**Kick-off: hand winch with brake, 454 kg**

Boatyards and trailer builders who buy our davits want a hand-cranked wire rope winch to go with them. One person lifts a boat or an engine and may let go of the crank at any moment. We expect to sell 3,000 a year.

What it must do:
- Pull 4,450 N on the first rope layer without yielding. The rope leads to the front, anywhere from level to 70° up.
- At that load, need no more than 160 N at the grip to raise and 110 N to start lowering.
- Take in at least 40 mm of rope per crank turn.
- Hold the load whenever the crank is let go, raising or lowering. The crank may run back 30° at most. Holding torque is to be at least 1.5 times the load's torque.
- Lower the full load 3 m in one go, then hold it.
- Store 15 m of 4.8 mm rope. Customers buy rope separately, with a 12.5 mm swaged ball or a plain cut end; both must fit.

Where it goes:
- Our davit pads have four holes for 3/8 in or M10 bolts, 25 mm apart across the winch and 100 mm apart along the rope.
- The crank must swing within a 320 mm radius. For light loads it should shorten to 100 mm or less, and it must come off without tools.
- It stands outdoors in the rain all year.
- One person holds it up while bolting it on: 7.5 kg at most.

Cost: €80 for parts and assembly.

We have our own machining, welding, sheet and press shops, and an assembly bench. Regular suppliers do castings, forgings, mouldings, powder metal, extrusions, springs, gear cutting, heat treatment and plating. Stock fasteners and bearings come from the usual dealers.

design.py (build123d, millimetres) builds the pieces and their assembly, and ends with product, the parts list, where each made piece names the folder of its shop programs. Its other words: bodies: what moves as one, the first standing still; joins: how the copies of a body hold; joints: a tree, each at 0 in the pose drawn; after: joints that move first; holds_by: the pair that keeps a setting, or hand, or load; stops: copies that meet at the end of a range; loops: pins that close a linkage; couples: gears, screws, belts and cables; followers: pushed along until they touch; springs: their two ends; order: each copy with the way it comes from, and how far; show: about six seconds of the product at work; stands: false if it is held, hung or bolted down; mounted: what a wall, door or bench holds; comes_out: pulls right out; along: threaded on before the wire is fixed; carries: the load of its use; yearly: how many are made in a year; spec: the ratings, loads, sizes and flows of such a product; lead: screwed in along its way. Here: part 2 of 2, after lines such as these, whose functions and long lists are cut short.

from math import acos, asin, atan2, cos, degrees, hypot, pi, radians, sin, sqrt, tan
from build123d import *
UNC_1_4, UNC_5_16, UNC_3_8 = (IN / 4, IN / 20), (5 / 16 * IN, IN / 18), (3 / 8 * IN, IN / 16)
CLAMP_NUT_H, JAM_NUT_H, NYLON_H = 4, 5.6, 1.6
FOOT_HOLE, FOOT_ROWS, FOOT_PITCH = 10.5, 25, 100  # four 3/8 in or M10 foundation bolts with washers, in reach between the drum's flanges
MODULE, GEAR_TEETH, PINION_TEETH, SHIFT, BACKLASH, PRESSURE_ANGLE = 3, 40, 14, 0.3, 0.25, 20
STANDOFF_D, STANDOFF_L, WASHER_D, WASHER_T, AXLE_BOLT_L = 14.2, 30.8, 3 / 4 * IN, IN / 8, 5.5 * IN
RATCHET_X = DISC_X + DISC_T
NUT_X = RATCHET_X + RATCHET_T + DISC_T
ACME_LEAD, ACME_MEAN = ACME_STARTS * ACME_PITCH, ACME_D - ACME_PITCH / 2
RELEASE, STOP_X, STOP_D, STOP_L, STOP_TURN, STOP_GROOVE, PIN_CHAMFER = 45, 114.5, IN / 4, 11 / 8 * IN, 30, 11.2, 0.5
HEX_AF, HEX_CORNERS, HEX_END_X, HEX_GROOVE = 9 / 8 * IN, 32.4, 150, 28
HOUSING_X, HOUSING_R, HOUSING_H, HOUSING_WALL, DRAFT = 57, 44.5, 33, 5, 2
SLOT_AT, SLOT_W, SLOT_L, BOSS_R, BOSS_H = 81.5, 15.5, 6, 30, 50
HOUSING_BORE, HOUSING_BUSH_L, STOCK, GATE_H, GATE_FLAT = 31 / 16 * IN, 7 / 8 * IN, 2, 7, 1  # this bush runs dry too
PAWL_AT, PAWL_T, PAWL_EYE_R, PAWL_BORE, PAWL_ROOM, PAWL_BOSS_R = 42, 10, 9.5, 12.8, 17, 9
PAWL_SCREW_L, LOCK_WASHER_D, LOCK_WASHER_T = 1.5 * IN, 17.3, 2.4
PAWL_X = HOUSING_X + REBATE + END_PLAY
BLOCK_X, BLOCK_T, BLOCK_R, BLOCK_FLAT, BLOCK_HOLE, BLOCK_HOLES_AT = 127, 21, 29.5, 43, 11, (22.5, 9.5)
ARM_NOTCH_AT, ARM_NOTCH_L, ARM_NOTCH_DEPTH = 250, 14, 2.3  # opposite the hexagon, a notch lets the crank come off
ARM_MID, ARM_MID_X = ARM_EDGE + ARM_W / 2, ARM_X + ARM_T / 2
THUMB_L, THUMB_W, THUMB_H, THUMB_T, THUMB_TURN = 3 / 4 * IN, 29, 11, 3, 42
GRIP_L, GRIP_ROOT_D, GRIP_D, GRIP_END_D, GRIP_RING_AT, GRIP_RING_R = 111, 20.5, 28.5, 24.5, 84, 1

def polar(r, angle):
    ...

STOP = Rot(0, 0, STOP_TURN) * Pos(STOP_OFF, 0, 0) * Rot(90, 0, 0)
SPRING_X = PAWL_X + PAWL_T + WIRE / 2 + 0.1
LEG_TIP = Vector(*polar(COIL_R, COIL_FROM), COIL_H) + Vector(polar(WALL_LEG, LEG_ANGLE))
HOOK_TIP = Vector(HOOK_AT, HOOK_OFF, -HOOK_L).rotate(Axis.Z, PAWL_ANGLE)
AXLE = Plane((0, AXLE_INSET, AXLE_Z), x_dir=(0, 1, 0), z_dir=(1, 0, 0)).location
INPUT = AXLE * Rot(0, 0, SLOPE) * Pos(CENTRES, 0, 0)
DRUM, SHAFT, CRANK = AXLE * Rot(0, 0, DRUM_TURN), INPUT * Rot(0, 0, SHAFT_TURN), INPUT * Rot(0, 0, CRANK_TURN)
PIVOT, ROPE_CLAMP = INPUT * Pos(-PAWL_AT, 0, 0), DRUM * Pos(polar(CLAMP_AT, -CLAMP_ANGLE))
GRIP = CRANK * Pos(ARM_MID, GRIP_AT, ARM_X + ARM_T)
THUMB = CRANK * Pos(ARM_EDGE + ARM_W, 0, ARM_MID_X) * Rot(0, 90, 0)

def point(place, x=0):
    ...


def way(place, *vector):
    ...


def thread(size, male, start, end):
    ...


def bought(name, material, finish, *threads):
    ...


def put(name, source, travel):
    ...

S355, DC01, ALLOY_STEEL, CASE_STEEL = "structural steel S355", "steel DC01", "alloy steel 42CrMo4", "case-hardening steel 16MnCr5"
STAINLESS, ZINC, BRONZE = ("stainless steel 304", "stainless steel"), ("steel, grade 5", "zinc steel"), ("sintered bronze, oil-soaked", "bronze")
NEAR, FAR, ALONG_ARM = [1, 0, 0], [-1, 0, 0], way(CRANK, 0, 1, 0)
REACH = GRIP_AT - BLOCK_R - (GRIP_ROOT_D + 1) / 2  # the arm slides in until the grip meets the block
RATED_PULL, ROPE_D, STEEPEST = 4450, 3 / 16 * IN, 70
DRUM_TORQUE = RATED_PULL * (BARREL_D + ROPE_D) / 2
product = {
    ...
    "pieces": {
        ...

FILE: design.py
        "Axle bolt": bought("hex bolt 3/8-16 x 5 1/2 in, grade 5", *ZINC, thread(UNC_3_8, True, -AXLE_BOLT_L, IN - AXLE_BOLT_L)),
        "Axle washer": bought("flat washer 3/8 x 3/4 x 1/8 in", *STAINLESS),
        "Axle nut": bought("nylon-insert jam nut 3/8-16", *STAINLESS, thread(UNC_3_8, False, 0, JAM_NUT_H)),
        "Pawl screw": bought("hex screw 3/8-16 x 1 1/2 in", *STAINLESS, thread(UNC_3_8, True, -PAWL_SCREW_L, IN - PAWL_SCREW_L)),
        "Lock washer": bought("spring lock washer 3/8 in", *STAINLESS),
        "Pawl nut": bought("jam nut 3/8-16", *STAINLESS, thread(UNC_3_8, False, 0, JAM_NUT_H)),
        "Carriage bolt": bought("carriage bolt 1/4-20 x 1/2 in", *STAINLESS, thread(UNC_1_4, True, -IN / 2, -IN / 8)),
        "Clamp nut": bought("all-metal jam lock nut 1/4-20", *STAINLESS, thread(UNC_1_4, False, 0, CLAMP_NUT_H)),
        "Thumbscrew": bought("spade-head thumb screw 5/16-18 x 3/4 in", *STAINLESS, thread(UNC_5_16, True, 0, THUMB_L - 2)),
        "Pinion pin": bought("grooved pin type A 3/16 x 1 in, alloy steel", ALLOY_STEEL, "zinc steel"),
        "Brake pin": bought("grooved pin type A 3/16 x 2 in, alloy steel", ALLOY_STEEL, "zinc steel"),
        "Stop pin": bought("slotted spring pin 1/4 x 1 3/8 in", "stainless spring steel 301", "stainless steel"),
        "Tail pin": bought("slotted spring pin ISO 8752 4 x 18", "stainless spring steel 301", "stainless steel"),
        "Shaft circlip": bought("shaft circlip 5/8 in", "stainless spring steel 301", "stainless steel"),
        "Hub circlip": bought("shaft circlip 1 3/4 in", "stainless spring steel 301", "stainless steel"),
    },
    "bodies": {
        "frame": ["Frame-1"],
        "drum": ["Drum barrel-1", "Anchor flange-1", "Drum flange-1", "Drum gear-1", "Drum bush-1", "Drum bush-2", "Carriage bolt-1", "Rope clamp-1", "Clamp nut-1"],
        "shaft": ["Input shaft-1", "Shaft circlip-1", "Pinion-1", "Pinion pin-1", "Brake bolt-1", "Brake pin-1"],
        "ratchet": ["Ratchet wheel-1", "Ratchet bush-1", "Friction disc-1", "Friction disc-2"],  # the discs lie loose, and slip on either face
        "nut": ["Drive nut-1", "Nut bush-1", "Stop pin-1", "Hub circlip-1"],
        "housing": ["Brake housing-1", "Housing bush-1", "Brake cover-1", "Pawl spacer-1", "Pawl spring-1", "Pawl screw-1", "Lock washer-1", "Pawl nut-1"],
        "block": ["Crank block-1"],
        "pawl": ["Pawl-1"],
        "thumbscrew": ["Thumbscrew-1"],
        "arm": ["Crank arm-1", "Tail pin-1", "Grip spindle-1"],
        "grip": ["Grip-1"],
    },
    "joins": [
        *[[piece, "Drum barrel-1", "weld"] for piece in ("Anchor flange-1", "Drum flange-1", "Drum gear-1")],  # MIG, in the bevels
        *[[f"Shaft bush-{n}", "Frame-1", "press"] for n in (1, 2)],
        *[[f"Drum bush-{n}", "Drum barrel-1", "press"] for n in (1, 2)],
        ["Ratchet bush-1", "Ratchet wheel-1", "press"], ["Nut bush-1", "Drive nut-1", "press"], ["Housing bush-1", "Brake housing-1", "press"],
        # The pins are drawn at their holes' size: their swaged grooves or their spring give the grip
        ["Pinion pin-1", "Pinion-1", "press"], ["Pinion pin-1", "Input shaft-1", "press"],
        ["Brake pin-1", "Brake bolt-1", "press"], ["Brake pin-1", "Input shaft-1", "press"],
        ["Stop pin-1", "Drive nut-1", "press"], ["Tail pin-1", "Crank arm-1", "press"],
        ["Shaft circlip-1", "Input shaft-1", "snap"], ["Hub circlip-1", "Drive nut-1", "snap"],  # opened with pliers, they spring into their grooves
        ["Grip spindle-1", "Crank arm-1", "stake"],
    ],
    "joints": [
        # The crank turns the shaft through the nut and the clamped discs; backward, it turns only while they slip
        {"name": "crank", "type": "hinge", "on": "frame", "moves": "shaft", "at": point(INPUT), "axis": FAR, "after": {"brake": 0}, "holds_by": ["Pawl-1", "Ratchet wheel-1"]},
        {"name": "drum", "type": "hinge", "on": "frame", "moves": "drum", "at": point(AXLE), "axis": FAR},
        {"name": "slip", "type": "hinge", "on": "shaft", "moves": "ratchet", "at": point(INPUT, RATCHET_X), "axis": FAR, "after": {"brake": -20}, "holds_by": ["Friction disc-1", "Brake bolt-1"]},
        {"name": "brake", "type": "screw", "on": "shaft", "moves": "nut", "at": point(INPUT, NUT_X), "axis": FAR, "pitch": ACME_LEAD, "range": [-RELEASE, 0], "holds_by": ["Friction disc-2", "Drive nut-1"]},
        {"name": "housing", "type": "hinge", "on": "nut", "moves": "housing", "at": point(INPUT, HOUSING_X + BOSS_H - HOUSING_BUSH_L / 2), "axis": NEAR},
        {"name": "pawl", "type": "hinge", "on": "housing", "moves": "pawl", "at": point(PIVOT, PAWL_X + PAWL_T / 2), "axis": NEAR, "range": [-1, 10]},
        # The edge of the arm lies in the groove of the hexagon, until its notch is slid there.
        {"name": "crank off", "type": "slide", "on": "nut", "moves": "block", "at": point(INPUT, BLOCK_X), "axis": NEAR, "range": [0, HEX_END_X - BLOCK_X], "comes_out": True,
         "after": {"thumbscrew": 180, "reach": -ARM_NOTCH_AT}, "holds_by": ["Crank arm-1", "Drive nut-1"]},
        {"name": "thumbscrew", "type": "screw", "on": "block", "moves": "thumbscrew", "at": point(THUMB), "axis": way(THUMB, 0, 0, 1), "pitch": UNC_5_16[1], "range": [0, 2520], "comes_out": True},
        {"name": "reach", "type": "slide", "on": "block", "moves": "arm", "at": point(CRANK * Pos(ARM_MID, 0, 0), ARM_MID_X), "axis": ALONG_ARM, "range": [-REACH, 0], "after": {"thumbscrew": 180}, "holds_by": ["Thumbscrew-1", "Crank arm-1"]},
        {"name": "grip", "type": "hinge", "on": "arm", "moves": "grip", "at": point(GRIP, GRIP_L / 2), "axis": NEAR},
    ],
    "stops": [
        {"joint": "brake", "at": 0, "between": ["Drive nut-1", "Friction disc-2"]},
        {"joint": "brake", "at": -RELEASE, "between": ["Stop pin-1", "Input shaft-1"]},
        {"joint": "crank off", "at": 0, "between": ["Crank block-1", "Drive nut-1"]},
        {"joint": "thumbscrew", "at": 0, "between": ["Thumbscrew-1", "Crank arm-1"]},
        {"joint": "reach", "at": 0, "between": ["Tail pin-1", "Crank block-1"]},
        {"joint": "reach", "at": -REACH, "between": ["Grip-1", "Crank block-1"]},
    ],
    # The housing rides on the nut. Its slot keeps it from turning, and slides along the stand-off as the nut moves.
    "loops": [{"between": ["housing", "frame"], "type": "slot", "at": point(AXLE, HOUSING_X), "axis": way(INPUT, 1, 0, 0), "along": NEAR}],
    "couples": [{"follows": "drum", "drive": "crank", "ratio": -PINION_TEETH / GEAR_TEETH, "between": ["Drum gear-1", "Pinion-1"]}],
    "followers": [{"joint": "pawl", "between": ["Pawl-1", "Ratchet wheel-1"], "toward": -1}],
    "springs": [{"copy": "Pawl spring-1", "from": ["housing", point(PIVOT * Pos(LEG_TIP), SPRING_X)], "to": ["pawl", point(PIVOT * Pos(HOOK_TIP), SPRING_X)]}],
    "order": [
        {"group": "drum", "steps": [
            {"put": ["Drum barrel-1"]}, put("Anchor flange-1", FAR, 40), put("Drum flange-1", NEAR, 50), put("Drum gear-1", NEAR, 20),
            put("Drum bush-1", FAR, 25), put("Drum bush-2", NEAR, 25),
            put("Carriage bolt-1", NEAR, 15), put("Rope clamp-1", FAR, 20), put("Clamp nut-1", FAR, 15),
            put("Drum spacer-1", FAR, 90), put("Gear guard-1", NEAR, 30)]},
        {"group": "wheel", "steps": [{"put": ["Ratchet wheel-1"]}, put("Ratchet bush-1", NEAR, 15)]},
        {"group": "nut", "steps": [{"put": ["Drive nut-1"]}, put("Nut bush-1", NEAR, 30)]},
        {"group": "stack", "steps": [
            {"put": ["Input shaft-1"]}, put("Brake bolt-1", NEAR, 95), put("Brake pin-1", way(SHAFT, 0, 1, 0), 60),
            put("Friction disc-1", NEAR, 80), put("@wheel", NEAR, 80), put("Friction disc-2", NEAR, 80),
            {**put("@nut", NEAR, 70), "lead": ACME_LEAD, "at": point(INPUT, NUT_X)}, put("Stop pin-1", way(CRANK * STOP, 0, 0, 1), 50)]},
        {"group": "brake", "steps": [
            {"put": ["Brake housing-1"]}, put("Housing bush-1", NEAR, 30), put("@stack", FAR, 110), put("Hub circlip-1", NEAR, 50),
            put("Pawl spacer-1", FAR, 40), put("Pawl spring-1", FAR, 35), put("Pawl-1", FAR, 30), put("Brake cover-1", FAR, 125),
            put("Pawl screw-1", FAR, 55), put("Lock washer-1", NEAR, 15), put("Pawl nut-1", NEAR, 15)]},
        {"group": "handle", "steps": [{"put": ["Crank arm-1"]}, put("Grip-1", NEAR, 10), put("Grip spindle-1", NEAR, 130)]},
        {"put": ["Frame-1"]}, put("Shaft bush-1", NEAR, 20), put("Shaft bush-2", FAR, 20),
        {"put": ["Pinion-1"], "path": [[-10, 0, 0], [0, 0, 80]]}, put("@brake", NEAR, 120),
        put("Pinion pin-1", way(SHAFT, 0, 1, 0), 90), put("Shaft circlip-1", FAR, 15),
        put("@drum", way(INPUT, -1, 0, 0), 110), put("Standoff-1", NEAR, 50),
        put("Axle washer-1", NEAR, 20), put("Axle bolt-1", NEAR, 150), put("Axle nut-1", FAR, 20),
        put("Crank block-1", NEAR, 30), put("@handle", ALONG_ARM, 80), put("Tail pin-1", NEAR, 30), put("Thumbscrew-1", way(THUMB, 0, 0, 1), 20),
    ],
    "show": [
        {"move": {"crank": 648, "brake": 0}, "seconds": 2.5, "steady": True},  # raise: the pawl clicks
        {"move": {"crank": 648, "brake": -30}, "seconds": 0.4},  # under load the shaft follows the nut within a few degrees
        {"move": {"crank": 288, "brake": -30, "slip": 360}, "seconds": 1.5, "steady": True},  # lower: the ratchet stands, the discs slip
        {"move": {"crank": 288, "brake": 0}, "seconds": 0.3},
        {"move": {"thumbscrew": 180}, "seconds": 0.4},
        {"move": {"reach": -130}, "seconds": 0.8},
        {"move": {"thumbscrew": 0}, "seconds": 0.3},
    ],
    "stands": False,
    "mounted": ["Frame-1"],
    # The rope is sold apart. It winds on under the barrel; the base is sized for a pull to the front, from level to 70 degrees up.
    "carries": [{"on": ["Drum barrel-1"], "newtons": RATED_PULL, "way": [0, -1, 0]}],
    "spec": {
        "size": [308, None, None], "grams": 6500,
        "work": [{"drive": "crank", "by": "arm", "out": "drum", "travel": 360 * PINION_TEETH / GEAR_TEETH, "newtons": DRUM_TORQUE}],
        "loads": [{"joint": "drum", "newton_metres": DRUM_TORQUE / 1000}, {"on": "Drum barrel-1", "newtons": RATED_PULL, "way": [0, *polar(1, 180 - STEEPEST)]},
                  {"on": "Grip-1", "newtons": 182, "way": way(CRANK, 1, 0, 0)}],
        "mates": [["Frame-1", f"holes {FOOT_ROWS} x {FOOT_PITCH}"]],
    },
}
